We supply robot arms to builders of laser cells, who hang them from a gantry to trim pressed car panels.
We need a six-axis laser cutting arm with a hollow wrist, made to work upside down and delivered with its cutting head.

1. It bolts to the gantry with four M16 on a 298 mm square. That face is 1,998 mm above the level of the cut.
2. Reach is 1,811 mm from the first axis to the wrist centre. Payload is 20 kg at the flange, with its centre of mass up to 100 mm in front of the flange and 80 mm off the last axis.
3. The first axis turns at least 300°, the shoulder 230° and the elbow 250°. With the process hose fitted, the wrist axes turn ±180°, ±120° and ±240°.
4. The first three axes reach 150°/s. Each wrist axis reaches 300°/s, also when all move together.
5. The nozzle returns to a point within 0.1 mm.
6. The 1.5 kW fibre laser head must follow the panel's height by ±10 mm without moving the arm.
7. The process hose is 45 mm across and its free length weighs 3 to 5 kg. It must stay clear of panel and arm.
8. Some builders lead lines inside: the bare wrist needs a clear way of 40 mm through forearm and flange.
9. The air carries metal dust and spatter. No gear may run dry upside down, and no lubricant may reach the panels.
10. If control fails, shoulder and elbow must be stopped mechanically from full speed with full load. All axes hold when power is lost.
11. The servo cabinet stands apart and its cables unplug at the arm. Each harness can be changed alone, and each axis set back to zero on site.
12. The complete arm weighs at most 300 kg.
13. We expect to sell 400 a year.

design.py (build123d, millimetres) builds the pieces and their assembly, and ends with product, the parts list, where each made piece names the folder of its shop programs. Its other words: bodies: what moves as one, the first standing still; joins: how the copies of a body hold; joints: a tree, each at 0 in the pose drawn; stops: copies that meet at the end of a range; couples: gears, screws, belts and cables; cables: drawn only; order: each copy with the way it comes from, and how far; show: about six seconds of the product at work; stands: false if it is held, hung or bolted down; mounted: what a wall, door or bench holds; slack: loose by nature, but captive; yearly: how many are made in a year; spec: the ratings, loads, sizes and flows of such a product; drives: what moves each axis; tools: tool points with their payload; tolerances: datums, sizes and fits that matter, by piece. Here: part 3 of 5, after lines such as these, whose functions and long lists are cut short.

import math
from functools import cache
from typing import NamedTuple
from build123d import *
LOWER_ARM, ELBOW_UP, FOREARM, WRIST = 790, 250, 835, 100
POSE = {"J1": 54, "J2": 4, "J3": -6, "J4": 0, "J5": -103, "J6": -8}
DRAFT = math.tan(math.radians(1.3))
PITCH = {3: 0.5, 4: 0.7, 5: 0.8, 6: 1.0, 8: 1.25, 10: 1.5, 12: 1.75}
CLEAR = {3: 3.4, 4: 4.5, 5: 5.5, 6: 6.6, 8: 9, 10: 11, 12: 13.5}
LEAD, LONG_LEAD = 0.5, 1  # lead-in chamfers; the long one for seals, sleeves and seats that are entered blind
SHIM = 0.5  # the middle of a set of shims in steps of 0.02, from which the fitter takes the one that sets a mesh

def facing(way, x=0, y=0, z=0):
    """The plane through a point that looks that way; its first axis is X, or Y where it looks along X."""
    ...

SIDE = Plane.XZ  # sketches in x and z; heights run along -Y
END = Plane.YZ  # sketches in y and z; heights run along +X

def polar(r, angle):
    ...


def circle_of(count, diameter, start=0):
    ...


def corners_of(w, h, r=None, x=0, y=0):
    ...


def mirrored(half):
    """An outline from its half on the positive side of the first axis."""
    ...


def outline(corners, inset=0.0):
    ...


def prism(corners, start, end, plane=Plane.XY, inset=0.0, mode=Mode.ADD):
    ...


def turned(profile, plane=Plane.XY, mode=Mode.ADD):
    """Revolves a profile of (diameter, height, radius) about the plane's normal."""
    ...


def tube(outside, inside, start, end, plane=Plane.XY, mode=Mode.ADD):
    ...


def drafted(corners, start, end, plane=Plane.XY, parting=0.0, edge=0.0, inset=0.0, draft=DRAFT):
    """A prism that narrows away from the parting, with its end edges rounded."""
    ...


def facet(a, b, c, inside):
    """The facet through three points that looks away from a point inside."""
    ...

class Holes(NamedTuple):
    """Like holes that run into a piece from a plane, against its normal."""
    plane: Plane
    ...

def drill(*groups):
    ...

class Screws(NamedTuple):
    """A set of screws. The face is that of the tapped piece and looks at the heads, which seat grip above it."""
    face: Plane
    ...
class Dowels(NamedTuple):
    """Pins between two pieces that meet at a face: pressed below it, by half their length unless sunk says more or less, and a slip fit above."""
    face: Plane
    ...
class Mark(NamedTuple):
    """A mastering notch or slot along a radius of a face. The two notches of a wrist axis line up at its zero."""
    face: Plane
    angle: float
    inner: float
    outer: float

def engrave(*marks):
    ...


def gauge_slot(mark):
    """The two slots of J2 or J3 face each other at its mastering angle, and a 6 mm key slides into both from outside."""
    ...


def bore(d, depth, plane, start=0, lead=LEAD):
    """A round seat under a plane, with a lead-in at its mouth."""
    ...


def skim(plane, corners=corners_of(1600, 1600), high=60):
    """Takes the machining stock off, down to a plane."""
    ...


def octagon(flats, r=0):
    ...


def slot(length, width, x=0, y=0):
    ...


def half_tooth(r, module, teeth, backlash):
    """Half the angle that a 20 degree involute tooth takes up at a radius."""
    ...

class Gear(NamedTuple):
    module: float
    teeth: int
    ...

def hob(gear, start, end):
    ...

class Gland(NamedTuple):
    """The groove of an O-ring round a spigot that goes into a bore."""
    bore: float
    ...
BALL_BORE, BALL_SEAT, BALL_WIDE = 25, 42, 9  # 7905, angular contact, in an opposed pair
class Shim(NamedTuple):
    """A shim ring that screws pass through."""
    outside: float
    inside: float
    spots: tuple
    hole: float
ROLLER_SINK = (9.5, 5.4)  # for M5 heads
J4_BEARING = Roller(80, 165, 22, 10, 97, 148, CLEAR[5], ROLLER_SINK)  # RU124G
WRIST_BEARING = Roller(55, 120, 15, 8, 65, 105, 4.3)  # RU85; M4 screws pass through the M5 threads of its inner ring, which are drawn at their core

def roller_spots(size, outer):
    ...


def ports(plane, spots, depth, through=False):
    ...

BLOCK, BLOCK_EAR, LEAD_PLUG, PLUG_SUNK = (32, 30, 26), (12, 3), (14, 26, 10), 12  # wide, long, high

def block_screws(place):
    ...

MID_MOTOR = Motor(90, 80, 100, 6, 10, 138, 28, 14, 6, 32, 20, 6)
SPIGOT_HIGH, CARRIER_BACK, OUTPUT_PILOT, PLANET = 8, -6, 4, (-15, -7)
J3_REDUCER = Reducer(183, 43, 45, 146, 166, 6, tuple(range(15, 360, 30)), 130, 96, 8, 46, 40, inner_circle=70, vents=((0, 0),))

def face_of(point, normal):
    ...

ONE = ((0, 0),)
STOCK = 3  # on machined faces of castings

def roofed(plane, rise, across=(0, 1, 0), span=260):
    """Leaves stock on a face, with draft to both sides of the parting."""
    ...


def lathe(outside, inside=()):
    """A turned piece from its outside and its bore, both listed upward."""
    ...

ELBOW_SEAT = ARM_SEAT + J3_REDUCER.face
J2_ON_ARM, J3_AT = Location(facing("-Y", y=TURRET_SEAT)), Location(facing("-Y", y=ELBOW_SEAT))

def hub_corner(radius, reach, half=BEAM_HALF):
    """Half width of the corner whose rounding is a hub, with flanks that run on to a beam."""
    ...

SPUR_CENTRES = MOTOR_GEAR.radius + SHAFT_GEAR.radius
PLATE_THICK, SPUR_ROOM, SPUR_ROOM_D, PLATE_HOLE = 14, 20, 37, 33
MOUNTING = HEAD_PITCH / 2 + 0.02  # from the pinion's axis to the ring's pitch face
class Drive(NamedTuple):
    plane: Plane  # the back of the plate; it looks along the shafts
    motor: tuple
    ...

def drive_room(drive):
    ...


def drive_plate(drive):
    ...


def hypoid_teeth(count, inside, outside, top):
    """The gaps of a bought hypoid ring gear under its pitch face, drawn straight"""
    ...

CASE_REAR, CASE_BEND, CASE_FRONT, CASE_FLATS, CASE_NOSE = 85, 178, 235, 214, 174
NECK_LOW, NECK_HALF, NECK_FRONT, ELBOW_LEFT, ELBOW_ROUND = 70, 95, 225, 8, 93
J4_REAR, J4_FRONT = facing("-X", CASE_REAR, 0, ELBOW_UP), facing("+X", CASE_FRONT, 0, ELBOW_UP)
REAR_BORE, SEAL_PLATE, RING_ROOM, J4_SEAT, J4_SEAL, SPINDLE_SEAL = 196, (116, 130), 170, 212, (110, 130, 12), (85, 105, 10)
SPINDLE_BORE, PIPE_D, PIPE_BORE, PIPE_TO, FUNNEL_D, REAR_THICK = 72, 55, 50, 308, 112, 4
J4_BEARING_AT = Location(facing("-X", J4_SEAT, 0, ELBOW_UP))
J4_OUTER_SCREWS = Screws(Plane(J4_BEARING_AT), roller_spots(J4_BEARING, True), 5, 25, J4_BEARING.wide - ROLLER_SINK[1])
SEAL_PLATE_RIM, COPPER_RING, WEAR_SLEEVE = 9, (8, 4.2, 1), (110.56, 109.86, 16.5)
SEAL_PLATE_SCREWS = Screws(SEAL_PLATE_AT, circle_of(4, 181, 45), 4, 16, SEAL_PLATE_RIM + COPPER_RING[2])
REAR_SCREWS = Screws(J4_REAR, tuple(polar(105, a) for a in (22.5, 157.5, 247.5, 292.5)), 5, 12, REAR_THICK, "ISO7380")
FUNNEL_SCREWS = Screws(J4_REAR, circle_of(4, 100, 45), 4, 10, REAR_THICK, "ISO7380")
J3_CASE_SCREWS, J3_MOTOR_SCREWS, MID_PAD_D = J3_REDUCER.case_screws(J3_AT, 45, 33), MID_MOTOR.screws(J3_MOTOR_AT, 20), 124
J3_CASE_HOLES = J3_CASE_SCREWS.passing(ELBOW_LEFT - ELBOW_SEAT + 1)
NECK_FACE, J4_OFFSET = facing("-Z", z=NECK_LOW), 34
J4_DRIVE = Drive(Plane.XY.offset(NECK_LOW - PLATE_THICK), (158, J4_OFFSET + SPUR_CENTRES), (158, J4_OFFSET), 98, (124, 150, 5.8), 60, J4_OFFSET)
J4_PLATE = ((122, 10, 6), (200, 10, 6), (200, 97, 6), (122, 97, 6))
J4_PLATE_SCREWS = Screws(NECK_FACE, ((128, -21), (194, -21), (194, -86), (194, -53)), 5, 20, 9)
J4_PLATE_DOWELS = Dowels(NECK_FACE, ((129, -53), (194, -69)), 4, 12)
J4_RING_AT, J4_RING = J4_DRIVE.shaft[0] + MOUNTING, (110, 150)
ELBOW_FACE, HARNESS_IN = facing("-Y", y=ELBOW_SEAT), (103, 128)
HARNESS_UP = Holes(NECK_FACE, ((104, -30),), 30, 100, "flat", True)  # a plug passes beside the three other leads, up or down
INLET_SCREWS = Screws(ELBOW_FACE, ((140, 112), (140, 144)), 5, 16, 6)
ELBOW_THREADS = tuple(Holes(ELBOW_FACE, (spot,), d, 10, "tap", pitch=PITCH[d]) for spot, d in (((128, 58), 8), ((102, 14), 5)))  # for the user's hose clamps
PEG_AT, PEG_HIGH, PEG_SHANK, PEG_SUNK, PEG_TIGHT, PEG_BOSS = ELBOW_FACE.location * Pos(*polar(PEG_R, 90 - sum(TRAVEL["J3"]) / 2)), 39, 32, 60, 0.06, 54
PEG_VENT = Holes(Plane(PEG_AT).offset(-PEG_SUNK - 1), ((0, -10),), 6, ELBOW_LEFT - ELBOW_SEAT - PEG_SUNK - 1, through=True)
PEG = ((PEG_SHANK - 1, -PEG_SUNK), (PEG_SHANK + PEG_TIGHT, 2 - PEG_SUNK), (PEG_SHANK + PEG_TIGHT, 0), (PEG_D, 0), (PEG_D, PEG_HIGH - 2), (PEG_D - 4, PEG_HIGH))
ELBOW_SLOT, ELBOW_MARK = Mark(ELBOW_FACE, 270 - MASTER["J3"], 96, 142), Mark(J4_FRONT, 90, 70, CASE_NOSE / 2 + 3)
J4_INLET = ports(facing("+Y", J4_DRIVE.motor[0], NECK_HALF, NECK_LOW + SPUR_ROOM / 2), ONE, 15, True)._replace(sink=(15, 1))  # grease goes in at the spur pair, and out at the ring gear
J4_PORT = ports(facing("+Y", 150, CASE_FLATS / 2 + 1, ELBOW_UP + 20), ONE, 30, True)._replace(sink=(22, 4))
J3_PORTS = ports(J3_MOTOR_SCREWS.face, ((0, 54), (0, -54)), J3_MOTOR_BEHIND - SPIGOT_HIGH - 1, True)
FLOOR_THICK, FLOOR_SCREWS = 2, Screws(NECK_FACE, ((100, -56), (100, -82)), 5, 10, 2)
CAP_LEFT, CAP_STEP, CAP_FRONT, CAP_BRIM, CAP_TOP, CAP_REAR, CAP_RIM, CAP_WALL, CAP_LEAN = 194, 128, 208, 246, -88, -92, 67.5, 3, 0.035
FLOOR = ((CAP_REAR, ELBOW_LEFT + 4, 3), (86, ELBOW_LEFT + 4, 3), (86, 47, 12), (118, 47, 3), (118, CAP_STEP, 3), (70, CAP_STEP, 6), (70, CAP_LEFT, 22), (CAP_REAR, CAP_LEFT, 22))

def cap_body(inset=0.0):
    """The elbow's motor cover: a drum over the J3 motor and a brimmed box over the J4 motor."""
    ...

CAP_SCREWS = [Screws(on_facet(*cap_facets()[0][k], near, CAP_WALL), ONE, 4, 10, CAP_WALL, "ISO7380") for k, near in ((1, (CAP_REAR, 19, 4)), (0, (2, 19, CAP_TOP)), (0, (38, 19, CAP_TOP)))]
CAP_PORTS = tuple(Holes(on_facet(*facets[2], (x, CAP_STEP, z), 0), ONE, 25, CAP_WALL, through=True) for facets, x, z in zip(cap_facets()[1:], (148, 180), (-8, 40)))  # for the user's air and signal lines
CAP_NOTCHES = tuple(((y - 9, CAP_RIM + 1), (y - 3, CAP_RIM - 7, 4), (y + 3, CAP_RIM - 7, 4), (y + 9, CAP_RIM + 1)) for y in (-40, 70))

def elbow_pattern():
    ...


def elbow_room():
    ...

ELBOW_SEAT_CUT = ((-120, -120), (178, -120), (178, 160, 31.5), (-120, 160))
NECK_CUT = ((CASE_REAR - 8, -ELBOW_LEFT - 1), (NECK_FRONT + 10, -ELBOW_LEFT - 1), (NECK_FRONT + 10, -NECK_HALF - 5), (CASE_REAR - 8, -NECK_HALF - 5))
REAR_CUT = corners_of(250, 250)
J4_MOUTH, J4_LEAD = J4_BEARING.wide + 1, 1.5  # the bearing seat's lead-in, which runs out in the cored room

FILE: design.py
def make_elbow_casing():
    with BuildPart() as part:
        add(elbow_pattern())
        add(elbow_room(), mode=Mode.SUBTRACT)
        skim(J4_REAR, REAR_CUT, 10)
        skim(J4_FRONT, corners_of(220, 220))
        skim(ELBOW_FACE, ELBOW_SEAT_CUT, STOCK + 1)
        skim(NECK_FACE, NECK_CUT, 6)
        bore(REAR_BORE, SEAL_PLATE[1] - CASE_REAR, J4_REAR)
        bore(J4_BEARING.seat, J4_MOUTH, Plane(J4_BEARING_AT).offset(J4_MOUTH), lead=J4_LEAD)
        tube(J4_BEARING.seat + 2 * J4_LEAD, 0, J4_MOUTH, J4_MOUTH + 3, Plane(J4_BEARING_AT), Mode.SUBTRACT)
        bore(J4_SEAL[1], CASE_FRONT - J4_SEAT + 5, J4_FRONT)
        bore(J3_REDUCER.spigot, SPIGOT_HIGH + 1, Plane(J3_AT))
        tube(J3_REDUCER.output + 4, 0, PLANET[0] - 3, 0, Plane(J3_AT), Mode.SUBTRACT)
        tube(MID_PAD_D, 0, 0, 4, J3_MOTOR_SCREWS.face, Mode.SUBTRACT)
        bore(MID_MOTOR.pilot, ELBOW_LEFT - ELBOW_SEAT, J3_MOTOR_SCREWS.face)
        drive_room(J4_DRIVE)
        bore(PEG_SHANK, PEG_SUNK + 1, Plane(PEG_AT))
        drill(J3_CASE_HOLES, J3_MOTOR_SCREWS.tapped(), J3_PORTS, PEG_VENT, INLET_SCREWS.tapped(), HARNESS_UP, J4_PORT, J4_INLET, *ELBOW_THREADS)
        drill(J4_OUTER_SCREWS.tapped(), SEAL_PLATE_SCREWS.tapped(), REAR_SCREWS.tapped(), J4_PLATE_SCREWS.tapped(), J4_PLATE_DOWELS.below(), FLOOR_SCREWS.tapped())
        drill(*(screws.tapped() for screws in CAP_SCREWS))
        engrave(ELBOW_MARK)
        gauge_slot(ELBOW_SLOT)
    return part.part


def make_elbow_stop():
    with BuildPart() as part:
        lathe(PEG)
    return part.part


def cap_gap():
    """Where the cover is cut away for the elbow casing."""
    with BuildPart() as gap:
        prism(((-140, -140), (118, -140), (133, 16, 20), (200, 76), (200, 140), (-140, 140)), -ELBOW_LEFT - 1, 100, SIDE)
    return gap.part


CAP_PARTING = facing("-Z", z=CAP_RIM)


def cap_moulding():
    with BuildPart() as part:
        add(cap_body())
        split(bisect_by=CAP_PARTING)
        add([cap_body(CAP_WALL), cap_gap()], mode=Mode.SUBTRACT)
        for notch in CAP_NOTCHES:
            prism(notch, CAP_BRIM - 2 * CAP_WALL, CAP_BRIM + 1, END, mode=Mode.SUBTRACT)
    return part.part


def make_elbow_cap():
    with BuildPart() as part:
        add(cap_moulding())
        drill(*CAP_PORTS, *(screws.passing() for screws in CAP_SCREWS))
    return part.part


@cache
def make_cap_plug():
    """Its shank is 0.4 tight."""
    d = CAP_PORTS[0].d
    with BuildPart() as part:
        turned([(0, 0), (d - 5, 0), (d - 5, -6), (d - 1, -6), (d + 0.4, -4), (d + 0.4, 0), (d + 7, 0), (d + 7, 3, 2), (0, 3)])
    return part.part


FLOOR_HOLES = (FLOOR_SCREWS.passing(),)


def make_cap_floor():  # a corner is cut away, so that it goes on beside the laid leads
    with BuildPart() as part:
        prism(FLOOR, NECK_LOW - FLOOR_THICK, NECK_LOW)
        drill(*FLOOR_HOLES)
    return part.part


def make_j4_plate():
    with BuildPart() as part:
        prism(J4_PLATE, 0, PLATE_THICK, J4_DRIVE.plane)
        drive_plate(J4_DRIVE)
        drill(J4_PLATE_SCREWS.passing(PLATE_THICK), J4_PLATE_DOWELS.above())
    return part.part


INLET = (84, 52, 32)
INLET_HEEL = ((18, 6, 4), (36, 6, 4), (76, 46, 4), (76, 56, 5), (34, 56, 10), (18, 30, 4))  # it reaches down over the casing's slope


def make_harness_inlet():
    """Clamp housing where the sleeve ends. Its mouth, toward +X, is open to the casing, so it goes on over the laid harness."""
    long, wide, high = INLET
    with BuildPart() as part:
        prism(corners_of(long - 14, wide, 4, 10), 0, 6)
        add(drafted(corners_of(52, wide - 4, 10, 2), 6, high, parting=6, edge=5, draft=0.03))
        add(drafted(INLET_HEEL, -8, 31, END, parting=10, edge=3))
        prism(corners_of(40, 30, 12, 4), 0, high - 3, mode=Mode.SUBTRACT)
        prism(slot(21, 55), 0, long, END, mode=Mode.SUBTRACT)
        drill(Holes(Plane.XY.offset(6), ((37, 16), (37, -16)), CLEAR[5], 6, through=True))
    return part.part


SPINDLE_AT = Location(facing("-X", J4_SEAT - J4_BEARING.wide))  # on the forearm's axis; z runs to the rear
SPINDLE_FLANGE, SPINDLE_LONG, RING_WEB = 10, 74, 6
SPINDLE_OUTSIDE = ((J4_BEARING.bore - 1.02, -10), (J4_BEARING.bore - 0.02, LEAD - 10), (J4_BEARING.bore - 0.02, 0), (112, 0), (112, SPINDLE_FLANGE), (SPINDLE_SEAL[0] - 0.02, SPINDLE_FLANGE),
                   (SPINDLE_SEAL[0] - 0.02, SPINDLE_LONG - 4), (SPINDLE_SEAL[0] - 3, SPINDLE_LONG))
LINER = (SPINDLE_BORE - 0.2, SPINDLE_BORE - 2, 130)  # the cables slide on it as J4 turns; it lies between a shoulder of the spindle and one of the forearm
LINER_LAND, LINER_TOP = SPINDLE_BORE - 1.5, SPINDLE_LONG - 4
LINER_SEAT = LINER[2] + 0.2 - LINER_TOP - J4_BEARING.wide  # depth in the forearm
SPINDLE_INSIDE = ((SPINDLE_BORE + 2, -10), (SPINDLE_BORE, -9), (SPINDLE_BORE, LINER_TOP), (LINER_LAND, LINER_TOP), (LINER_LAND, SPINDLE_LONG - 2), (LINER_LAND + 4, SPINDLE_LONG))
SPINDLE_HOLES = Holes(Plane.XY.offset(SPINDLE_FLANGE), roller_spots(J4_BEARING, False), CLEAR[5], SPINDLE_FLANGE, through=True)
J4_INNER_SCREWS = Screws(facing("-X", J4_SEAT), SPINDLE_HOLES.spots, 5, 50, J4_BEARING.wide + SPINDLE_FLANGE + SHIM + RING_WEB)
J4_SHIM = Shim(J4_RING[0], SPINDLE_SEAL[0] + 0.2, SPINDLE_HOLES.spots, CLEAR[5])
SPINDLE_GLAND, FORE_GLAND = Gland(J4_BEARING.bore, -6), Gland(J4_BEARING.bore, 2.5)  # on the two spigots in the bearing, to keep grease from the cables


def make_spindle():
    with BuildPart() as part:
        lathe(SPINDLE_OUTSIDE, SPINDLE_INSIDE)
        tube(J4_BEARING.bore, *SPINDLE_GLAND.cut, mode=Mode.SUBTRACT)
        drill(SPINDLE_HOLES)
    return part.part


def make_j4_ring():
    inside, outside = J4_RING
    top = J4_SEAT - J4_BEARING.wide - SPINDLE_FLANGE - SHIM - J4_RING_AT
    with BuildPart() as part:
        lathe(((outside, 0), (outside, top)), ((SPINDLE_SEAL[0], 0), (SPINDLE_SEAL[0], RING_WEB), (inside, RING_WEB), (inside, top)))
        drill(SPINDLE_HOLES._replace(plane=Plane.XY.offset(RING_WEB), depth=RING_WEB))
        hypoid_teeth(J4_DRIVE.hypoid, inside / 2, outside / 2, top)
    return part.part


SEAL_PLATE_THICK, SEAL_PLATE_GLAND = SEAL_PLATE[1] - SEAL_PLATE[0], Gland(REAR_BORE, 3.5)
SEAL_PLATE_OUTSIDE = ((REAR_BORE - 2, 0), (REAR_BORE - 0.06, 1.5), (REAR_BORE - 0.06, SEAL_PLATE_RIM), (RING_ROOM, SEAL_PLATE_RIM), (RING_ROOM, SEAL_PLATE_THICK))
SEAL_PLATE_INSIDE = ((SPINDLE_SEAL[1] + 1, 0), (SPINDLE_SEAL[1], 1), (SPINDLE_SEAL[1], SPINDLE_SEAL[2] + 1), (SPINDLE_SEAL[0] + 6, SPINDLE_SEAL[2] + 1), (SPINDLE_SEAL[0] + 6, SEAL_PLATE_THICK))
SEAL_PLATE_HOLES = SEAL_PLATE_SCREWS._replace(face=Plane.XY).passing(SEAL_PLATE_RIM)

WRIST_BLOCK = Pos(73.5, -BLOCK[1] / 2, SEAL_PLATE_THICK)  # the sockets of the wrist harness; their threads are there whichever way the plate goes in
SEAL_PLATE_TAPS = tuple(block_screws(Rot(0, 0, 90 * k) * WRIST_BLOCK).tapped() for k in range(4))


def make_seal_plate():
    with BuildPart() as part:
        lathe(SEAL_PLATE_OUTSIDE, SEAL_PLATE_INSIDE)
        tube(REAR_BORE, *SEAL_PLATE_GLAND.cut, mode=Mode.SUBTRACT)
        drill(SEAL_PLATE_HOLES, *SEAL_PLATE_TAPS)
    return part.part


REAR_PLATE = octagon(CASE_FLATS - 2, 5)
REAR_HOLES = (REAR_SCREWS.passing(), FUNNEL_SCREWS.passing(), Holes(J4_REAR.offset(REAR_THICK), ONE, 86, REAR_THICK, through=True))


def make_rear_plate():
    with BuildPart() as part:
        prism(REAR_PLATE, 0, REAR_THICK, J4_REAR)
        drill(*REAR_HOLES)
    return part.part


FUNNEL_LONG, FUNNEL_SEAT, PIPE_SEAT, PIPE_TIGHT = 22, 12, 54, 0.09
FUNNEL_OUTSIDE = ((64, -FUNNEL_LONG), (64, -12), (FUNNEL_D, -12), (FUNNEL_D, 0))
FUNNEL_INSIDE = ((PIPE_SEAT + 2 * LEAD, -FUNNEL_LONG), (PIPE_SEAT, LEAD - FUNNEL_LONG), (PIPE_SEAT, -FUNNEL_SEAT), (PIPE_BORE, -FUNNEL_SEAT), (PIPE_BORE, -10), (60, -4), (82, 0))
FUNNEL_HOLES = FUNNEL_SCREWS._replace(face=Plane.XY).tapped()
PIPE_LONG = PIPE_TO - CASE_REAR - FUNNEL_SEAT
PIPE_END = ((PIPE_D, PIPE_LONG - 12), (PIPE_SEAT + PIPE_TIGHT, PIPE_LONG - 11), (PIPE_SEAT + PIPE_TIGHT, PIPE_LONG - LEAD), (PIPE_SEAT - 2 * LEAD, PIPE_LONG))


def make_funnel():
    with BuildPart() as part:
        lathe(FUNNEL_OUTSIDE, FUNNEL_INSIDE)
        drill(FUNNEL_HOLES)
    return part.part


def make_guide_pipe():
    with BuildPart() as part:
        lathe(((PIPE_D, 0), *PIPE_END), ((PIPE_BORE, 0), (PIPE_BORE, PIPE_LONG)))
    return part.part


# ================================================================ forearm
FORE_FROM, FORE_BAY, BAY_END, FORE_END = CASE_FRONT + 2, 310, 585, 603
PLATE_END = FORE_END + PLATE_THICK
FORE_HALF, FORE_LEFT, FORE_RIM, FORE_OUT, FORE_WALL, MOUTH_AT = 72, 62, -100, -127, 7, -19
BAY_FLOOR, BAY_HALF, BULKHEAD, PIPE_WAY = -38, 61, (296, 308), PIPE_D + 5
# What lies close to the guide pipe or the motors is cored with stock and milled: the bulkhead's bore, the window in the end wall and the bay's sides
WINDOW_SPAN, WINDOW_HALF, WINDOW_DEEP, BAY_CUT_DEEP = (-107.5, -39), 62, 32, 48
MOTOR_WINDOW = corners_of(WINDOW_SPAN[1] - WINDOW_SPAN[0], 2 * WINDOW_HALF, 6.5, sum(WINDOW_SPAN) / 2)
BAY_CUT_FROM, BAY_CUT_D = 462, 20
BAY_CUTS = tuple(slot(BAY_END - 1 - BAY_CUT_FROM, BAY_CUT_D, (BAY_END - 1 + BAY_CUT_FROM) / 2, k * (BAY_HALF - BAY_CUT_D / 2)) for k in (1, -1))
J5_OUT, J6_OUT, SHAFT_UP, MOTOR_UP = -101, -105, 22, 30.5  # the J6 pinion lies further out, and passes 1.5 over the tips of the J5 ring gear
MOTOR_IN = math.sqrt(SPUR_CENTRES ** 2 - (MOTOR_UP - SHAFT_UP) ** 2)  # from a pinion to its motor
FORE_FRONT, NOSE_BACK, FORE_BACK = facing("+X", FORE_END), facing("-X", PLATE_END), facing("-X", J4_SEAT)
J5_DRIVE = Drive(FORE_FRONT, (J5_OUT + MOTOR_IN, MOTOR_UP), (J5_OUT, SHAFT_UP), 157, (174, 189, 5), 60, SHAFT_UP)

J6_DRIVE = Drive(FORE_FRONT, (J6_OUT + MOTOR_IN, -MOTOR_UP), (J6_OUT, -SHAFT_UP), 157, (190, 211, 4.2), 45, SHAFT_UP)
NOSE_FLANGE = PLATE_END + 18
NOSE_OUTER_SCREWS = Screws(NOSE_BACK, ((-116, 46), (-116, -46)), 6, 45, PLATE_END - BAY_END)
NOSE_INNER_SCREWS = Screws(FORE_FRONT, ((-29, 56), (-29, -56)), 6, 45, NOSE_FLANGE - FORE_END)
NOSE_DOWELS = Dowels(NOSE_BACK, ((-117, 0), (-32, 42)), 6, 32, 9)  # through the motor plate into the forearm
WRIST_PLATE_SCREWS = Screws(NOSE_BACK, ((-33, 0), (-90, 63), (-90, -63)), 4, 16, 9)  # keep the wrist closed when it is off the arm
FORE_MARK = Mark(facing("-X", FORE_FROM), -90, 61, 72)
CLIP_X, CLIP_D, CLIP_THICK, CLIP_WIDE = 408, 12, 1.5, 12  # holds the wrist motors' cables behind their loop
CLIP_SCREW = Screws(facing("-Y", CLIP_X, BAY_FLOOR), ((0, -CLIP_D - 2),), 5, 10, 2 * CLIP_THICK)
FORE_THREADS = tuple(Holes(facing(way, 520, 10, k * FORE_HALF), ONE, 6, 12, "tap", True, pitch=PITCH[6]) for way, k in (("+Z", 1), ("-Z", -1)))  # for the user's hose clamps
RIM_FACE = facing("-Y", y=FORE_RIM)
LINER_CORE, LINER_WALL = SPINDLE_BORE - 6, FORE_FROM + 20 - J4_SEAT  # the cored hole behind the bearing, and how deep it is bored out
COVER_FROM, COVER_WALL = 292, 4.5
COVER_SCREWS = Screws(RIM_FACE, ((302, 34), (302, -34), *((x, k * 65.4) for x in (351, 438, 525) for k in (1, -1))), 4, 16, 7)


def fore_section(half, out, shoulder):
    """Across the forearm: y, z and the radius of each corner; shoulder is where the top turns down toward the wrist side."""
    return mirrored(((FORE_LEFT, half - 42, 12), (FORE_LEFT - 40, half - 22 * DRAFT, 12), (0, half, 0), (shoulder[0], half + shoulder[0] * DRAFT, 14), (out, shoulder[1], 20)))


FULL_SECTION = fore_section(FORE_HALF, FORE_OUT, (-112, 46))
FORE_STATIONS = ((FORE_FROM - 5, fore_section(68, -68, (-32, 30))), (FORE_FROM + 16, fore_section(68, -69, (-33, 30))), (FORE_BAY, FULL_SECTION), (FORE_END + STOCK + 2, FULL_SECTION))
BAY = mirrored(((BULKHEAD[1], 28, 10), (330, 52, 20), (440, 54, 20), (BAY_CUT_FROM, BAY_HALF - STOCK, 20), (BAY_END - 2, BAY_HALF - STOCK, 4)))
CHANNEL = mirrored(((FORE_LEFT - FORE_WALL, 27, 6), (19, 64, 6), (BAY_FLOOR + FORE_WALL, 63, 6)))


def fore_body(stations, inset=0.0):
    return Solid.make_loft([END.offset(x) * outline(corners, inset).outer_wire() for x, corners in stations], ruled=True)


@cache
def fore_pattern():
    with BuildPart() as part:
        add(fore_body(FORE_STATIONS))
        prism(((FORE_END + 9, MOUTH_AT - 6), (520, FORE_LEFT + 3), (700, FORE_LEFT + 3), (700, MOUTH_AT - 6)), -100, 100, mode=Mode.SUBTRACT)
        prism(((200, FORE_RIM - 2), (BAY_END - 2.5, FORE_RIM - 2), (BAY_END - 1.5, -140), (200, -140)), -100, 100, mode=Mode.SUBTRACT)
        prism(((FORE_END + 6, 0), (FORE_END + 6 - 200 * DRAFT, -200), (700, -200), (700, 0)), -100, 100, mode=Mode.SUBTRACT)
        roofed(facing("-X", FORE_FROM), 4)
        tube(J4_SEAL[0] + 2 * STOCK, 0, J4_SEAT - 14, FORE_FROM, END)
        roofed(FORE_BACK, 12)
    return part.part


@cache
def fore_room():
    with BuildPart() as part:
        add(fore_body(((FORE_FROM + 18, FORE_STATIONS[1][1]), (BULKHEAD[0], fore_section(70, -100, (-80, 42)))), FORE_WALL + 1))
        tube(LINER_CORE, 0, J4_SEAT - 20, FORE_FROM + 20, END)
        tube(PIPE_WAY - 2 * STOCK, 0, BULKHEAD[0] - 1, BULKHEAD[1] + 1, END)
        prism(corners_of(44, 44, 8, -67), BULKHEAD[0] - 6, BULKHEAD[1] + 8, END)
        prism(CHANNEL, BULKHEAD[1], FORE_END + 12, END)
        add(drafted(BAY, -BAY_FLOOR, 112, SIDE, parting=-BAY_FLOOR, draft=-DRAFT / 2))
        prism(MOTOR_WINDOW, BAY_END - 8, FORE_END + 12, END, STOCK)
        for y, z in NOSE_INNER_SCREWS.spots:
            prism(corners_of(17, 40, 6, y, math.copysign(53, z)), FORE_END - 30, FORE_END + 14, END, mode=Mode.SUBTRACT)
    return part.part


RIM_CUT = ((270, -90), (BAY_END, -90), (BAY_END, 90), (270, 90))


def make_forearm():
    spigot, journal = J4_BEARING.bore - 0.02, J4_SEAL[0] - 0.02
    with BuildPart() as part:
        add(fore_pattern())
        add(fore_room(), mode=Mode.SUBTRACT)
        skim(FORE_FRONT)
        skim(RIM_FACE, RIM_CUT)
        turned([(0, 40), (0, 8), (spigot - 2 * LONG_LEAD, 8), (spigot, 8 - LONG_LEAD), (spigot, 0), (journal - 2 * LONG_LEAD, 0), (journal, -LONG_LEAD),
                (journal, J4_SEAT - FORE_FROM), (240, J4_SEAT - FORE_FROM), (240, 40)], FORE_BACK, Mode.SUBTRACT)
        tube(J4_BEARING.bore, *FORE_GLAND.cut, FORE_BACK, Mode.SUBTRACT)
        bore(SPINDLE_BORE, LINER_SEAT, FORE_BACK, -8)
        tube(LINER_LAND, 0, -LINER_WALL, 0, FORE_BACK, Mode.SUBTRACT)
        tube(PIPE_WAY, 0, BULKHEAD[0] - 1, BULKHEAD[1] + 1, END, Mode.SUBTRACT)
        prism(MOTOR_WINDOW, -WINDOW_DEEP, 0, FORE_FRONT, mode=Mode.SUBTRACT)
        for cut in BAY_CUTS:
            prism(cut, -BAY_CUT_DEEP, 0, RIM_FACE, mode=Mode.SUBTRACT)
        drill(J4_INNER_SCREWS.tapped(), NOSE_INNER_SCREWS.tapped(), NOSE_OUTER_SCREWS.passing(bottom=PLATE_THICK), NOSE_DOWELS.above(PLATE_THICK), COVER_SCREWS.tapped(), CLIP_SCREW.tapped(FORE_WALL), *FORE_THREADS)
        engrave(FORE_MARK)
    return part.part


def make_cable_clip():
    """Rubber-lined P-clip on the face z = 0, round cables that run along X."""
    loop, (_, reach) = facing("+X", z=CLIP_D / 2 + CLIP_THICK), CLIP_SCREW.spots[0]
    with BuildPart() as part:
        prism(corners_of(CLIP_WIDE, 6 - reach, y=reach / 2 - 3), 0, CLIP_SCREW.grip)
        tube(CLIP_D + 2 * CLIP_THICK - 0.02, 0, -CLIP_WIDE / 2, CLIP_WIDE / 2, loop)
        tube(CLIP_D, 0, -CLIP_WIDE, CLIP_WIDE, loop, Mode.SUBTRACT)
        drill(CLIP_SCREW._replace(face=Plane.XY).passing())
    return part.part


COVER_SIDE = corners_of(BAY_END - 0.5 - COVER_FROM, 200, 2, (BAY_END - 0.5 + COVER_FROM) / 2)
COVER_NOTCHES = tuple(slot(26, 14, BAY_END, z) for _, z in NOSE_OUTER_SCREWS.spots)


COVER_PARTING = FORE_RIM + 2.5


def cover_pattern():
    with BuildPart() as part:
        add(fore_body(FORE_STATIONS))
        add(drafted(COVER_SIDE, -COVER_PARTING, 140, SIDE, parting=-COVER_PARTING), mode=Mode.INTERSECT)
    return part.part


def cover_room():
    full = mirrored(((COVER_PARTING + 12, 58, 0), (COVER_PARTING, 59, 0), (-109, 58, 8), (FORE_OUT + COVER_WALL, 42, 12)))
    narrow = mirrored(((COVER_PARTING + 12, 27, 0), (COVER_PARTING, 28, 0), (-108, 27, 2), (-114, 22, 3)))
    with BuildPart() as part:
        add(fore_body(((FORE_BAY - 2, narrow), (FORE_BAY + 26, full), (BAY_END + 12, full))))
        add(drafted(corners_of(BAY_END + 10 - FORE_BAY, 200, 2, (BAY_END + 10 + FORE_BAY) / 2), 80, 140, SIDE, parting=-COVER_PARTING, draft=0.05), mode=Mode.INTERSECT)
    return part.part


def make_forearm_cover():
    with BuildPart() as part:
        add(cover_pattern())
        add(cover_room(), mode=Mode.SUBTRACT)
        skim(facing("+Y", y=FORE_RIM))
        for notch in COVER_NOTCHES:
            prism(notch, 9, 40, RIM_FACE, mode=Mode.SUBTRACT)
        drill(COVER_SCREWS.passing(FORE_RIM - FORE_OUT))
    return part.part


WRIST_PLATE = mirrored(((MOUTH_AT, FORE_HALF + MOUTH_AT * DRAFT, 3), *FULL_SECTION[3:5]))
WRIST_PLATE_HOLES = (NOSE_INNER_SCREWS.passing(PLATE_THICK), NOSE_OUTER_SCREWS.passing(PLATE_THICK).reversed())


def make_wrist_plate():
    with BuildPart() as part:
        prism(WRIST_PLATE, FORE_END, PLATE_END, END)
        drive_plate(J5_DRIVE)
        drive_plate(J6_DRIVE)
        drill(*WRIST_PLATE_HOLES, NOSE_DOWELS.above(through=PLATE_THICK), WRIST_PLATE_SCREWS.passing(PLATE_THICK))
    return part.part


# ---------------------------------------------------------------- nose and the gears of the wrist
NOSE_R, NOSE_IN, NOSE_SEAT, NOSE_WAIST, NOSE_PARTING = 71, -55.5, -120, 60, -90
NOSE_SHANK, NOSE_BOSS = -68, 136  # both are left as cast: the seal cover swings 5 over the shank, and the J6 bearing 4 round the boss
J5_SEAT, WRIST_SEAL, J5_WAY, GEAR_WELL, HUB_ROOM, J5_WEB = -70, (75, 90, 8), 87, 124, 118, 10.5
NOSE_SIDE = mirrored(((PLATE_END - 5, FORE_HALF - 1.5, 5), (PLATE_END + 24, FORE_HALF - 1.5, 40), (FOREARM - 123, NOSE_WAIST, 150), (FOREARM + NOSE_R, hub_corner(NOSE_R, 123, NOSE_WAIST), NOSE_R)))
NOSE_POCKET, POCKET_FLOOR = mirrored(((652, 42, 10), (742, 32, 14))), -80
NOSE_THREAD = Holes(facing("+Y", 715, POCKET_FLOOR), ONE, 5, 10, "tap", pitch=PITCH[5])
# Grease goes in at each spur pair, through the bearings of its pinion, and out at the gear cover
SPUR_INLETS = tuple(ports(facing(way, PLATE_END + 12, drive.motor[0], k * (FORE_HALF - 1.5)), ONE, 24, True) for way, k, drive in (("+Z", 1, J5_DRIVE), ("-Z", -1, J6_DRIVE)))
NOSE_OUTSIDE, NOSE_INSIDE = facing("-Y", FOREARM, NOSE_SEAT), facing("+Y", FOREARM, NOSE_IN)
J5_BEARING_AT = Location(facing("-Y", FOREARM, J5_SEAT))
J5_SEAL_AT, NOSE_MARK = facing("+Y", FOREARM, J5_SEAT + J5_WEB), Mark(NOSE_INSIDE, -90, HUB_ROOM / 2 - 2, NOSE_R + 2)
J5_OUTER_SCREWS = Screws(Plane(J5_BEARING_AT), roller_spots(WRIST_BEARING, True), 5, 20, WRIST_BEARING.wide - ROLLER_SINK[1])
LID_THICK, LID_EDGE, LID_SPIGOT, LID_GLAND, LID_FACE = 10, 3, (GEAR_WELL - 0.08, 5), Gland(GEAR_WELL, 1), facing("+Y", FOREARM, NOSE_SEAT)
LID = mirrored(((-120, 38, 12), (-72, 61, 50), (NOSE_R - 1, hub_corner(NOSE_R - 1, 72, 61), NOSE_R - 1)))
LID_STEP = mirrored(((-123, 40, 14), (-55, 75.5, 11), (90, 90, 11)))
LID_SCREWS = Screws(NOSE_OUTSIDE, tuple((x, k * z) for x, z in ((-100, 37), (-66, 51), (-30, 58.5), polar(66, 76), polar(66, 32)) for k in (1, -1)), 4, 12, 5)
LID_HOLES = LID_SCREWS.passing(LID_THICK)._replace(sink=(11, LID_THICK - LID_SCREWS.grip))
LID_PORT = ports(NOSE_OUTSIDE.offset(LID_THICK), ((-48, -16),), LID_THICK + LID_SPIGOT[1], True)._replace(sink=(15, 2))
LID_DRAIN = LID_PORT._replace(spots=((-12, 26),), sink=(28, 3))
PRY_NOTCHES, PRY_HIGH = tuple(corners_of(14, 14, 4, -9, k * (GEAR_WELL / 2 + 9)) for k in (1, -1)), 2
FLANGE_CUT = ((NOSE_FLANGE, -90), (NOSE_FLANGE + 22, -90), (NOSE_FLANGE + 22, 90), (NOSE_FLANGE, 90))
FLANGE_FLOOR = facing("+Y", y=-37)
WELL_DEEP = J5_SEAT - NOSE_SEAT - WRIST_BEARING.wide + 2


@cache
def nose_pattern():
    with BuildPart() as part:
        add(drafted(NOSE_SIDE, -MOUTH_AT, -FORE_OUT, SIDE, parting=-NOSE_PARTING, edge=2.5))
        prism(((NOSE_FLANGE + 1.5, 0), (NOSE_FLANGE + 2.5, -36, 3), (NOSE_FLANGE + 8, -38, 20), (700, NOSE_SHANK, 60), (950, NOSE_SHANK), (950, 0)), -100, 100, mode=Mode.SUBTRACT)
        turned([(0, -15), (NOSE_BOSS, -15), (NOSE_BOSS - 0.8, 2), (0, 2)], NOSE_INSIDE)
        add(drafted(NOSE_POCKET, 10, -POCKET_FLOOR, SIDE, parting=10, edge=6, draft=0.04), mode=Mode.SUBTRACT)
        for k in (1, -1):
            point, normal = facet((PLATE_END, -111, 70 * k), (PLATE_END, FORE_OUT, 47 * k), (700, FORE_OUT, 63 * k), (650, -80, 0))
            split(bisect_by=face_of(point, -normal))
    return part.part


def nose_room():
    with BuildPart() as part:
        turned([(0, 20), (WRIST_BEARING.outside - 4, 20), (WRIST_BEARING.outside - 8, NOSE_SEAT - J5_SEAT + 4, 4), (0, NOSE_SEAT - J5_SEAT + 4)], NOSE_OUTSIDE)
    return part.part


def make_nose():
    with BuildPart() as part:
        add(nose_pattern())
        add(nose_room(), mode=Mode.SUBTRACT)
        skim(NOSE_BACK)
        skim(NOSE_OUTSIDE, LID_STEP)
        skim(NOSE_INSIDE, corners_of(160, 160))
        skim(FLANGE_FLOOR, FLANGE_CUT)
        bore(GEAR_WELL, WELL_DEEP, NOSE_OUTSIDE)
        bore(WRIST_BEARING.seat, J5_SEAT - NOSE_SEAT, NOSE_OUTSIDE, WELL_DEEP, LONG_LEAD)
        tube(J5_WAY, 0, -30, 0, NOSE_INSIDE, Mode.SUBTRACT)
        tube(HUB_ROOM, 0, 0, 10, J5_SEAL_AT, Mode.SUBTRACT)
        bore(*WRIST_SEAL[1:], J5_SEAL_AT)
        drive_room(J5_DRIVE)
        drive_room(J6_DRIVE)
        drill(J5_OUTER_SCREWS.tapped(J5_WEB), LID_SCREWS.tapped(), NOSE_OUTER_SCREWS.tapped(), NOSE_INNER_SCREWS.passing(bottom=PLATE_THICK), NOSE_DOWELS.below(), WRIST_PLATE_SCREWS.tapped(), NOSE_THREAD, *SPUR_INLETS)
        engrave(NOSE_MARK)
    return part.part


def make_gear_cover():
    with BuildPart() as part:
        prism(LID, 0, LID_THICK, NOSE_OUTSIDE)
        chamfer(part.faces().sort_by(Axis.Y)[0].edges(), LID_EDGE)
        d, high = LID_SPIGOT
        turned([(0, 0), (d, 0), (d, high - LEAD), (d - 2 * LEAD, high), (0, high)], LID_FACE)
        tube(GEAR_WELL, *LID_GLAND.cut, LID_FACE, Mode.SUBTRACT)
        for notch in PRY_NOTCHES:
            prism(notch, -PRY_HIGH, 0, LID_FACE, mode=Mode.SUBTRACT)
        drill(LID_HOLES, LID_PORT, LID_DRAIN)
    return part.part


HAND_D, HAND_IN, HAND_SEAT, BARREL_D, BARREL_FROM, J6_SEAT = 120, -29, -52, 126, 22, 72
BEVEL_WELL, BEVEL_FLOOR, SLEEVE_SEAL, SLEEVE_WAY, BEARING_LIP, HUB_RECESS = 94, 33.5, (55, 63, 5), 57, 2, 2.5
SLEEVE_SEAT = BARREL_FROM + 3
HUB_AT, J6_BEARING_AT = Location(facing("-Y", y=HAND_SEAT)), Location(facing("+X", J6_SEAT))
HAND_RIM = Plane(HUB_AT).offset(HUB_RECESS)
HUB_D, HUB_STEP, J5_RING_WEB = 115, HAND_SEAT - J5_SEAT, 5.5
HUB_FLANGE = HUB_STEP - J5_WEB - 1  # it runs 1 clear of the nose
J5_RING_FROM = HUB_STEP + WRIST_BEARING.wide + SHIM
HUB_LONG = J5_RING_FROM + J5_RING_WEB - 0.5
DOG_WIDE, DOG_PLAY, DOG_FROM, DOG_FLOOR = 10, 0.05, 22, J5_RING_FROM - SHIM  # four dogs of the J5 ring gear lie in slots of the hub, and carry its torque
BALL_AT = (1, 23)  # in the hub
HUB_OUTSIDE = ((HUB_D - 1, 0), (HUB_D, LEAD), (HUB_D, HUB_FLANGE - LEAD), (HUB_D - 1, HUB_FLANGE), (WRIST_SEAL[0] - 0.02, HUB_FLANGE), (WRIST_SEAL[0] - 0.02, HUB_STEP - 1.5), (WRIST_SEAL[0] - 1.6, HUB_STEP),
               (WRIST_BEARING.bore - 0.02, HUB_STEP), (WRIST_BEARING.bore - 0.02, HUB_LONG - LEAD), (WRIST_BEARING.bore - 1, HUB_LONG))
HUB_INSIDE = ((BALL_SEAT + 1, 0), (BALL_SEAT, LEAD), (BALL_SEAT, BALL_AT[0] + BALL_WIDE), (37, BALL_AT[0] + BALL_WIDE), (37, BALL_AT[1]), (BALL_SEAT, BALL_AT[1]), (BALL_SEAT, HUB_LONG - LEAD), (BALL_SEAT + 1, HUB_LONG))
HAND_SCREWS = Screws(facing("-Z"), tuple(polar(53, a) for a in (76, 110, 145, 180, 215, 250, 284)), 4, 20, 14)
HAND_DOWELS = Dowels(facing("-Z"), (polar(53, 127), polar(53, 267)), 4, 10)
J5_INNER_SCREWS = Screws(Plane.XY.offset(HUB_STEP), roller_spots(WRIST_BEARING, False), 4, 30, WRIST_BEARING.wide + SHIM + J5_RING_WEB, "ISO10642")
WRIST_SHIM = Shim(78, WRIST_BEARING.bore + 0.2, J5_INNER_SCREWS.spots, CLEAR[4])  # under the J5 ring gear and the driven bevel
BEVEL_SHIM, BEVEL_SPACER = (35, BALL_BORE + 0.05, SHIM), (30, BALL_BORE + 0.4, BALL_AT[1] - BALL_AT[0] - BALL_WIDE)  # the spacer's length gives the pair its preload
SEAL_COVER_THICK, SEAL_COVER_SKIRT = 10, 3
J6_OUTER_SCREWS = Screws(Plane(J6_BEARING_AT), roller_spots(WRIST_BEARING, True), 5, 30, WRIST_BEARING.wide + SEAL_COVER_THICK - ROLLER_SINK[1])
HAND_FACE = Plane(HUB_AT * HAND_SCREWS.face.location)
HAND_HOLES = (HAND_SCREWS._replace(face=HAND_FACE).passing(HAND_IN - HAND_SEAT), HAND_DOWELS._replace(face=HAND_FACE).above())
HAND_PORT = ports(facing("+Y", 50, BARREL_D / 2), ONE, (BARREL_D - BEVEL_WELL) / 2 + 1, True)._replace(sink=(15, 2))  # the wrist's grease outlet
HAND_MARK = Mark(HAND_RIM, 90, HUB_D / 2, HAND_D / 2 + 2)
J5_RING_AT = HUB_AT * Pos(0, 0, J5_RING_FROM)
J5_RING, J6_RING, J6_RING_HUB = (94, 120), (60, 88), 21.5
J6_RING_AT = BALL_AT[1] + BALL_WIDE + SHIM - HAND_SEAT
J5_RING_HIGH, J6_RING_HIGH = HAND_SEAT - J5_RING_FROM - J5_OUT - MOUNTING, -J6_RING_AT - J6_OUT - MOUNTING
SPLINE = Gear(1, 23, 0)  # involute spline between the J6 ring gear and the bevel shaft


def make_wrist_hub():
    with BuildPart() as part:
        lathe(HUB_OUTSIDE, HUB_INSIDE)
        for size in ((HUB_D, DOG_WIDE), (DOG_WIDE, HUB_D)):
            prism(corners_of(*size), DOG_FLOOR, HUB_LONG, mode=Mode.SUBTRACT)
        drill(HAND_SCREWS.tapped(HUB_FLANGE), HAND_DOWELS.below(HUB_FLANGE), J5_INNER_SCREWS.tapped())
    return part.part


def make_j5_ring():
    inside, outside = J5_RING
    with BuildPart() as part:
        lathe(((82, 0), (82, 1), (outside, 1), (outside, J5_RING_HIGH)), ((WRIST_BEARING.bore, 0), (WRIST_BEARING.bore, J5_RING_WEB), (inside, J5_RING_WEB), (inside, J5_RING_HIGH)))
        for k in range(4):
            prism(corners_of(7, DOG_WIDE - DOG_PLAY, x=DOG_FROM + 3.5), 0, J5_RING_WEB, Plane.XY.rotated((0, 0, 90 * k)))
        drill(J5_INNER_SCREWS._replace(face=Plane.XY, grip=J5_RING_WEB).passing())
        hypoid_teeth(J5_DRIVE.hypoid, inside / 2, outside / 2, J5_RING_HIGH)
    return part.part


def make_j6_ring():
    inside, outside = J6_RING
    with BuildPart(mode=Mode.PRIVATE) as broach:
        tube(SPLINE.tip + 0.2, 0, 0, J6_RING_HUB)
        hob(SPLINE._replace(backlash=-0.01), 0, J6_RING_HUB)
        tube(SPLINE.tip - 3.5 * SPLINE.module, 0, 0, J6_RING_HUB)
    with BuildPart() as part:
        lathe(((35, 0), (35, 7), (outside, 7), (outside, J6_RING_HIGH), (inside, J6_RING_HIGH), (inside, J6_RING_HIGH - 2), (36, J6_RING_HIGH - 2), (36, J6_RING_HUB)))
        add(broach.part, mode=Mode.SUBTRACT)
        hypoid_teeth(J6_DRIVE.hypoid, inside / 2, outside / 2, J6_RING_HIGH)
    return part.part


# Straight mitre gears with the apex of their cones at the origin and the body toward -Z.
# They are lapped as a pair, and a shim behind each sets them to 0.03 of backlash, 2 minutes of arc at the flange.
MITRE, MITRE_TOE, MITRE_BACK, MITRE_D = Gear(3, 30, 0.015), 0.82, -50, BEVEL_WELL - 2
MITRE_TWIN = Gear(MITRE.module, MITRE.teeth * math.sqrt(2), MITRE.backlash)  # the spur gear that its heel is like
SIN45 = math.sqrt(0.5)


def on_cone(height, share=1.0):
    """Diameter and z of a point that far over the pitch cone at the heel, or at that share of the way from the apex."""
    return 2 * share * (MITRE.radius + height * SIN45), share * (height * SIN45 - MITRE.radius)


def mitre_flank():
    """One side of a gap at the heel: half its width and its height over the pitch cone, at root, pitch and tip."""
    radii = [MITRE_TWIN.radius + k * MITRE.module for k in (-1.2, 0, 1.1)]
    return [(r * math.sin(a), r * math.cos(a) - MITRE_TWIN.radius) for r in radii for a in [math.pi / MITRE_TWIN.teeth - half_tooth(r, *MITRE_TWIN)]]


def mitre_teeth():
    def section(share):
        place = lambda half, height: Vector(on_cone(height, share)[0] / 2, half * share, on_cone(height, share)[1])
        left, right = ([place(k * half, height) for half, height in mitre_flank()] for k in (1, -1))
        return Wire([Edge.make_three_point_arc(*left), Edge.make_line(left[2], right[2]), Edge.make_three_point_arc(*right[::-1]), Edge.make_line(right[0], left[0])])
    gap = Solid.make_loft([section(MITRE_TOE - 0.01), section(1.02)], ruled=True)
    add([gap.rotate(Axis.Z, (k + 0.5) * 360 / MITRE.teeth) for k in range(MITRE.teeth)], mode=Mode.SUBTRACT)


MITRE_RIM = (on_cone((MITRE_BACK + MITRE.radius) / SIN45), on_cone((MITRE_D / 2 - MITRE.radius) / SIN45), on_cone(MITRE.module, MITRE_D / on_cone(MITRE.module)[0]), on_cone(MITRE.module, MITRE_TOE))
MITRE_DISH = (on_cone(-6, MITRE_TOE), on_cone(MITRE.module, MITRE_TOE))
MITRE_WEB = MITRE_DISH[0][1]
NUT_THREAD, SHAFT_END, THREAD_END, SPLINE_FROM = 20, -113, -107.5, -105
BEVEL_SHOULDER = HAND_SEAT - BALL_AT[0] + SHIM
HOB_RELIEF = (20.2, -J6_RING_AT - 10.5, -J6_RING_AT)  # diameter and ends of the groove that the hob runs out in
BEVEL_SHAFT = ((NUT_THREAD - 1.4, SHAFT_END), (NUT_THREAD, SHAFT_END + 0.7), (NUT_THREAD, THREAD_END), (NUT_THREAD - 1.6, THREAD_END), (NUT_THREAD - 1.6, SPLINE_FROM), (BALL_BORE, SPLINE_FROM),
               (BALL_BORE, BEVEL_SHOULDER), (32, BEVEL_SHOULDER), (32, MITRE_BACK), *MITRE_RIM)
BEVEL_AT = Location(facing("+Y")) * Rot(0, 0, 180 / MITRE.teeth + POSE["J6"])
DRIVEN_AT, DRIVEN_BACK = Location(facing("-X", -WRIST)), SHIM - J6_SEAT
DRIVEN_OUTSIDE = ((MITRE_RIM[0][0], DRIVEN_BACK), *MITRE_RIM)
DRIVEN_INSIDE = ((WRIST_BEARING.bore + 1.02, DRIVEN_BACK), (WRIST_BEARING.bore + 0.02, LEAD + DRIVEN_BACK), (WRIST_BEARING.bore + 0.02, MITRE_WEB), *MITRE_DISH)
COLLAR_D, COLLAR_THICK, FLANGE_D, FLANGE_CIRCLE = WRIST_SEAL[0] - 0.02, 8.5, 64, 56
COLLAR_FROM = J6_SEAT + WRIST_BEARING.wide - WRIST
J6_INNER_SCREWS = Screws(facing("-Z", z=DRIVEN_BACK), roller_spots(WRIST_BEARING, False), 4, 30, SHIM + WRIST_BEARING.wide + COLLAR_THICK)
J6_MARK_ANGLE = 191.25


def make_bevel_shaft():
    with BuildPart() as part:
        turned([(0, SHAFT_END), *BEVEL_SHAFT, MITRE_DISH[0], (0, MITRE_WEB)])
        tube(BALL_BORE, *HOB_RELIEF, mode=Mode.SUBTRACT)
        hob(SPLINE, SPLINE_FROM, HOB_RELIEF[1])
        mitre_teeth()
    return part.part


def make_driven_bevel():
    with BuildPart() as part:
        lathe(DRIVEN_OUTSIDE, DRIVEN_INSIDE[:-1])
        drill(J6_INNER_SCREWS.tapped())
        mitre_teeth()
    return part.part


# The black ring in front of the J6 bearing carries the output seal, behind a lip that keeps spatter from it.
SEAL_COVER_AT, SEAL_COVER_SEAT = J6_BEARING_AT * Pos(0, 0, WRIST_BEARING.wide), WRIST_SEAL[2] + 0.5
SEAL_COVER_OUTSIDE = ((BARREL_D, -SEAL_COVER_SKIRT), (BARREL_D, SEAL_COVER_THICK - 1), (BARREL_D - 2, SEAL_COVER_THICK))
SEAL_COVER_INSIDE = ((WRIST_BEARING.seat + 1, -SEAL_COVER_SKIRT), (WRIST_BEARING.seat, LEAD - SEAL_COVER_SKIRT), (WRIST_BEARING.seat, 0), (WRIST_SEAL[1] + 1, 0), (WRIST_SEAL[1], LEAD),
                     (WRIST_SEAL[1], SEAL_COVER_SEAT), (WRIST_SEAL[0] + 2, SEAL_COVER_SEAT), (WRIST_SEAL[0] + 2, SEAL_COVER_THICK))
SEAL_COVER_HOLES = J6_OUTER_SCREWS._replace(face=Plane.XY.offset(-WRIST_BEARING.wide)).passing(WRIST_BEARING.wide + SEAL_COVER_THICK, WRIST_BEARING.wide)
SEAL_COVER_MARK = Mark(Plane.XY.offset(SEAL_COVER_THICK), J6_MARK_ANGLE, WRIST_SEAL[0] / 2, BARREL_D / 2 + 1)


def make_seal_cover():
    with BuildPart() as part:
        lathe(SEAL_COVER_OUTSIDE, SEAL_COVER_INSIDE)
        drill(SEAL_COVER_HOLES)
        engrave(SEAL_COVER_MARK)
    return part.part


@cache
def hand_pattern():
    with BuildPart() as part:
        turned([(0, -HAND_IN - 3), (HAND_D - 16, -HAND_IN + 1, 8), (HAND_D, -HAND_IN + 8, 5), (HAND_D, 70), (0, 70)], facing("-Y"))
        turned([(0, BARREL_FROM - 4), (BARREL_D - 20, BARREL_FROM, 5), (BARREL_D, BARREL_FROM + 10, 5), (BARREL_D, 90), (0, 90)], facing("+X"))
        roofed(HAND_RIM, 3.5, (0, 0, 1))
        roofed(Plane(J6_BEARING_AT), BEARING_LIP + 3.5, (0, 0, 1))
    return part.part


def make_wrist_housing():
    front = Plane(J6_BEARING_AT).offset(BEARING_LIP)
    with BuildPart() as part:
        add(hand_pattern())
        skim(HAND_RIM)
        skim(front)
        tube(HUB_D + 1, 0, -HUB_RECESS, 0, HAND_RIM, Mode.SUBTRACT)
        tube(BEVEL_WELL, 0, BEVEL_FLOOR + HAND_SEAT, 0, Plane(HUB_AT), Mode.SUBTRACT)
        bore(WRIST_BEARING.seat, BEARING_LIP, front)
        tube(BEVEL_WELL, 0, BEVEL_FLOOR, J6_SEAT, END, Mode.SUBTRACT)
        bore(SLEEVE_SEAL[1], BEVEL_FLOOR - SLEEVE_SEAT, END.offset(BEVEL_FLOOR), lead=LONG_LEAD)
        tube(SLEEVE_WAY, 0, BARREL_FROM - 6, J6_SEAT, END, Mode.SUBTRACT)
        drill(*HAND_HOLES, J6_OUTER_SCREWS.tapped(), HAND_PORT)
        engrave(HAND_MARK)
    return part.part


SLEEVE_FROM = BARREL_FROM + 0.5 - WRIST
FLANGE_OUTSIDE = ((WRIST_BEARING.bore - 1.6, SLEEVE_FROM), (WRIST_BEARING.bore - 0.02, SLEEVE_FROM + 2), (WRIST_BEARING.bore - 0.02, COLLAR_FROM), (COLLAR_D, COLLAR_FROM),
                  (COLLAR_D, COLLAR_FROM + COLLAR_THICK - 1), (COLLAR_D - 1, COLLAR_FROM + COLLAR_THICK), (FLANGE_D, COLLAR_FROM + COLLAR_THICK), (FLANGE_D, 0))
FLANGE_INSIDE = ((PIPE_BORE + 1, SLEEVE_FROM), (PIPE_BORE, SLEEVE_FROM + LEAD), (PIPE_BORE, -0.3), (PIPE_BORE + 0.6, 0))
COLLAR_SCREWS = J6_INNER_SCREWS._replace(face=Plane.XY.offset(-DRIVEN_BACK - WRIST))
COLLAR_HOLES = COLLAR_SCREWS.passing(WRIST + DRIVEN_BACK, SHIM + WRIST_BEARING.wide)
FLANGE_MARK = Mark(Plane.XY, J6_MARK_ANGLE, PIPE_BORE / 2 - 1, FLANGE_D / 2 + 1)
TOOL_SCREWS = Screws(Plane.XY, circle_of(8, FLANGE_CIRCLE), 4, 16, 9)
TOOL_DOWEL = Dowels(Plane.XY, (polar(FLANGE_CIRCLE / 2, 11.25),), 3, 10)
TOOL_AT = END.location


def make_tool_flange():
    with BuildPart() as part:
        lathe(FLANGE_OUTSIDE, FLANGE_INSIDE)
        drill(COLLAR_HOLES, TOOL_SCREWS.tapped(), TOOL_DOWEL.below())
        engrave(FLANGE_MARK)
    return part.part


def make_hose_bush():
    """Guards what is led through the hollow wrist from the flange's rear edge; its shank is 0.15 tight."""
    shank, rim, inside = PIPE_BORE + 0.15, PIPE_BORE + 3, PIPE_BORE - 5
    with BuildPart() as part:
        lathe(((rim, -2), (rim, 0), (shank, 0), (shank, 19), (shank - 1, 20)), ((inside + 4, -2), (inside, 0), (inside, 20)))
    return part.part


# ================================================================ cutting tool, in the frame of the flange
ADAPTER_D, ADAPTER_HIGH, TOOL_TIP, HEAD_LEAN = 118, 22, (484, 0, 14), 40
ADAPTER_OUTSIDE = ((PIPE_BORE - 1.03, -4), (PIPE_BORE - 0.03, LEAD - 4), (PIPE_BORE - 0.03, 0), (ADAPTER_D - 2, 0), (ADAPTER_D, 1), (ADAPTER_D, ADAPTER_HIGH - 1), (ADAPTER_D - 2, ADAPTER_HIGH))
ADAPTER_INSIDE = ((38, -4), (38, ADAPTER_HIGH))
BEAM = Plane(TOOL_TIP, x_dir=(-polar(1, HEAD_LEAN)[0], 0, -polar(1, HEAD_LEAN)[1]), z_dir=(-polar(1, HEAD_LEAN)[1], 0, polar(1, HEAD_LEAN)[0]))  # x up the beam, z toward the slide
HEAD_HALF, HEAD_PLATE, SLIDE_FRONT, SLIDE_BACK, SLIDE_STROKE = 35, 10, 62, 112, 15
CARRIAGE_FACE, CARRIAGE = HEAD_HALF + HEAD_PLATE, (200, 50)
# The column hangs from the adapter by a cross bar and a neck. A lid closes its two pockets, and two cheeks on its flanks hold the slide between them.
COLUMN_HALF, COLUMN_FRONT, COLUMN_BACK, COLUMN_EAR, COLUMN_CAP, COLUMN_WALL = 40, -48, 26, 56, 12, 10
COLUMN_NECK, COLUMN_FROM, COLUMN_TO, COLUMN_RIB = 24, 60, 222, 126
CHEEK_THICK, COLUMN_LID_THICK = 6, 3


def beside_beam(along, up, radius=0):
    point = BEAM.from_local_coords((along, 0, up))
    return point.X, point.Z, radius


COLUMN_PLAN = mirrored(((ADAPTER_HIGH, COLUMN_EAR, 2), (ADAPTER_HIGH + COLUMN_CAP, COLUMN_EAR, 2), (ADAPTER_HIGH + COLUMN_CAP, COLUMN_NECK, 11), (COLUMN_FROM, COLUMN_NECK, 11),
                        (COLUMN_FROM, COLUMN_HALF, 4), (COLUMN_TO, COLUMN_HALF, 2)))
COLUMN_FACE, COLUMN_STEP = facing("-Z", z=COLUMN_FRONT), facing("-Z", z=-COLUMN_BACK)
COLUMN_FLANKS = (facing("-Y", y=-COLUMN_HALF), facing("+Y", y=COLUMN_HALF))
COLUMN_POCKETS = tuple(corners_of(end - start, 2 * (COLUMN_HALF - COLUMN_WALL), 11, (start + end) / 2) for start, end in ((COLUMN_FROM + 8, COLUMN_RIB - 7), (COLUMN_RIB + 7, COLUMN_TO - 8)))
COLUMN_POCKET_DEEP, FLUTE_DEEP = COLUMN_BACK - COLUMN_FRONT - 5, 4


def on_flank(k, spots):
    """Spots (x, z) of the tool as they lie in the plane of one flank."""
    return tuple((x, z * (1 - 2 * k), *r) for x, z, *r in spots)


COLUMN_FLUTES = tuple(corners_of(90, 16, 7, 114, (COLUMN_FRONT + COLUMN_BACK) / 2 + 22 * k) for k in (-1, 0, 1))
COLUMN_SCREWS = Screws(Plane.XY.offset(ADAPTER_HIGH), corners_of(98, 30), 6, 25, COLUMN_CAP)
COLUMN_HOLES = COLUMN_SCREWS._replace(face=END.offset(ADAPTER_HIGH)).passing()
COLUMN_LID = corners_of(COLUMN_TO - COLUMN_FROM - 4, 2 * COLUMN_HALF - 2, 3, (COLUMN_FROM + COLUMN_TO) / 2)
COLUMN_LID_SCREWS = Screws(COLUMN_FACE, corners_of(COLUMN_TO - COLUMN_FROM - 16, 66, x=(COLUMN_FROM + COLUMN_TO) / 2), 4, 10, COLUMN_LID_THICK, "ISO7380")
BEAM_SIDE = lambda up: Plane(BEAM.offset(up).origin, x_dir=BEAM.x_dir, z_dir=-BEAM.z_dir)
CHEEK = ((168, COLUMN_BACK, 3), (168, COLUMN_FRONT, 3), beside_beam(272, SLIDE_BACK + 6, 10), beside_beam(272, SLIDE_FRONT + 3, 4), beside_beam(156, SLIDE_FRONT + 3, 6), (268, COLUMN_BACK, 40))
CHEEK_WINDOW = ((208, -78, 5), (270, -8, 5), (256, -70, 8))
CHEEK_SCREWS = tuple(Screws(face, on_flank(k, corners_of(26, 48, x=191, y=(COLUMN_FRONT + COLUMN_BACK) / 2)), 5, 14, CHEEK_THICK) for k, face in enumerate(COLUMN_FLANKS))
SLIDE_SCREWS = tuple(Screws(face, on_flank(k, [beside_beam(*spot)[:2] for spot in ((170, 75), (170, 100), (260, 75))]), 5, 14, CHEEK_THICK) for k, face in enumerate(COLUMN_FLANKS))
CARRIAGE_SCREWS = Screws(BEAM_SIDE(CARRIAGE_FACE), corners_of(34, 82, x=CARRIAGE[0]), 5, 20, HEAD_PLATE)
HEAD_SCREWS = Screws(BEAM.offset(HEAD_HALF), corners_of(56, 36, x=186), 5, 12, 4)
# Two dowels at each joint of the tool bring the nozzle back to its place after a change. Column and slide are pinned to the +Y cheek
COLUMN_DOWELS = Dowels(COLUMN_SCREWS.face, ((49, 0), (-49, 0)), 5, 16)
CHEEK_INSIDE = facing("-Y", y=COLUMN_HALF)
CHEEK_DOWELS = Dowels(CHEEK_INSIDE, corners_of(0, 48, x=191, y=(COLUMN_FRONT + COLUMN_BACK) / 2)[1:3], 4, 12)
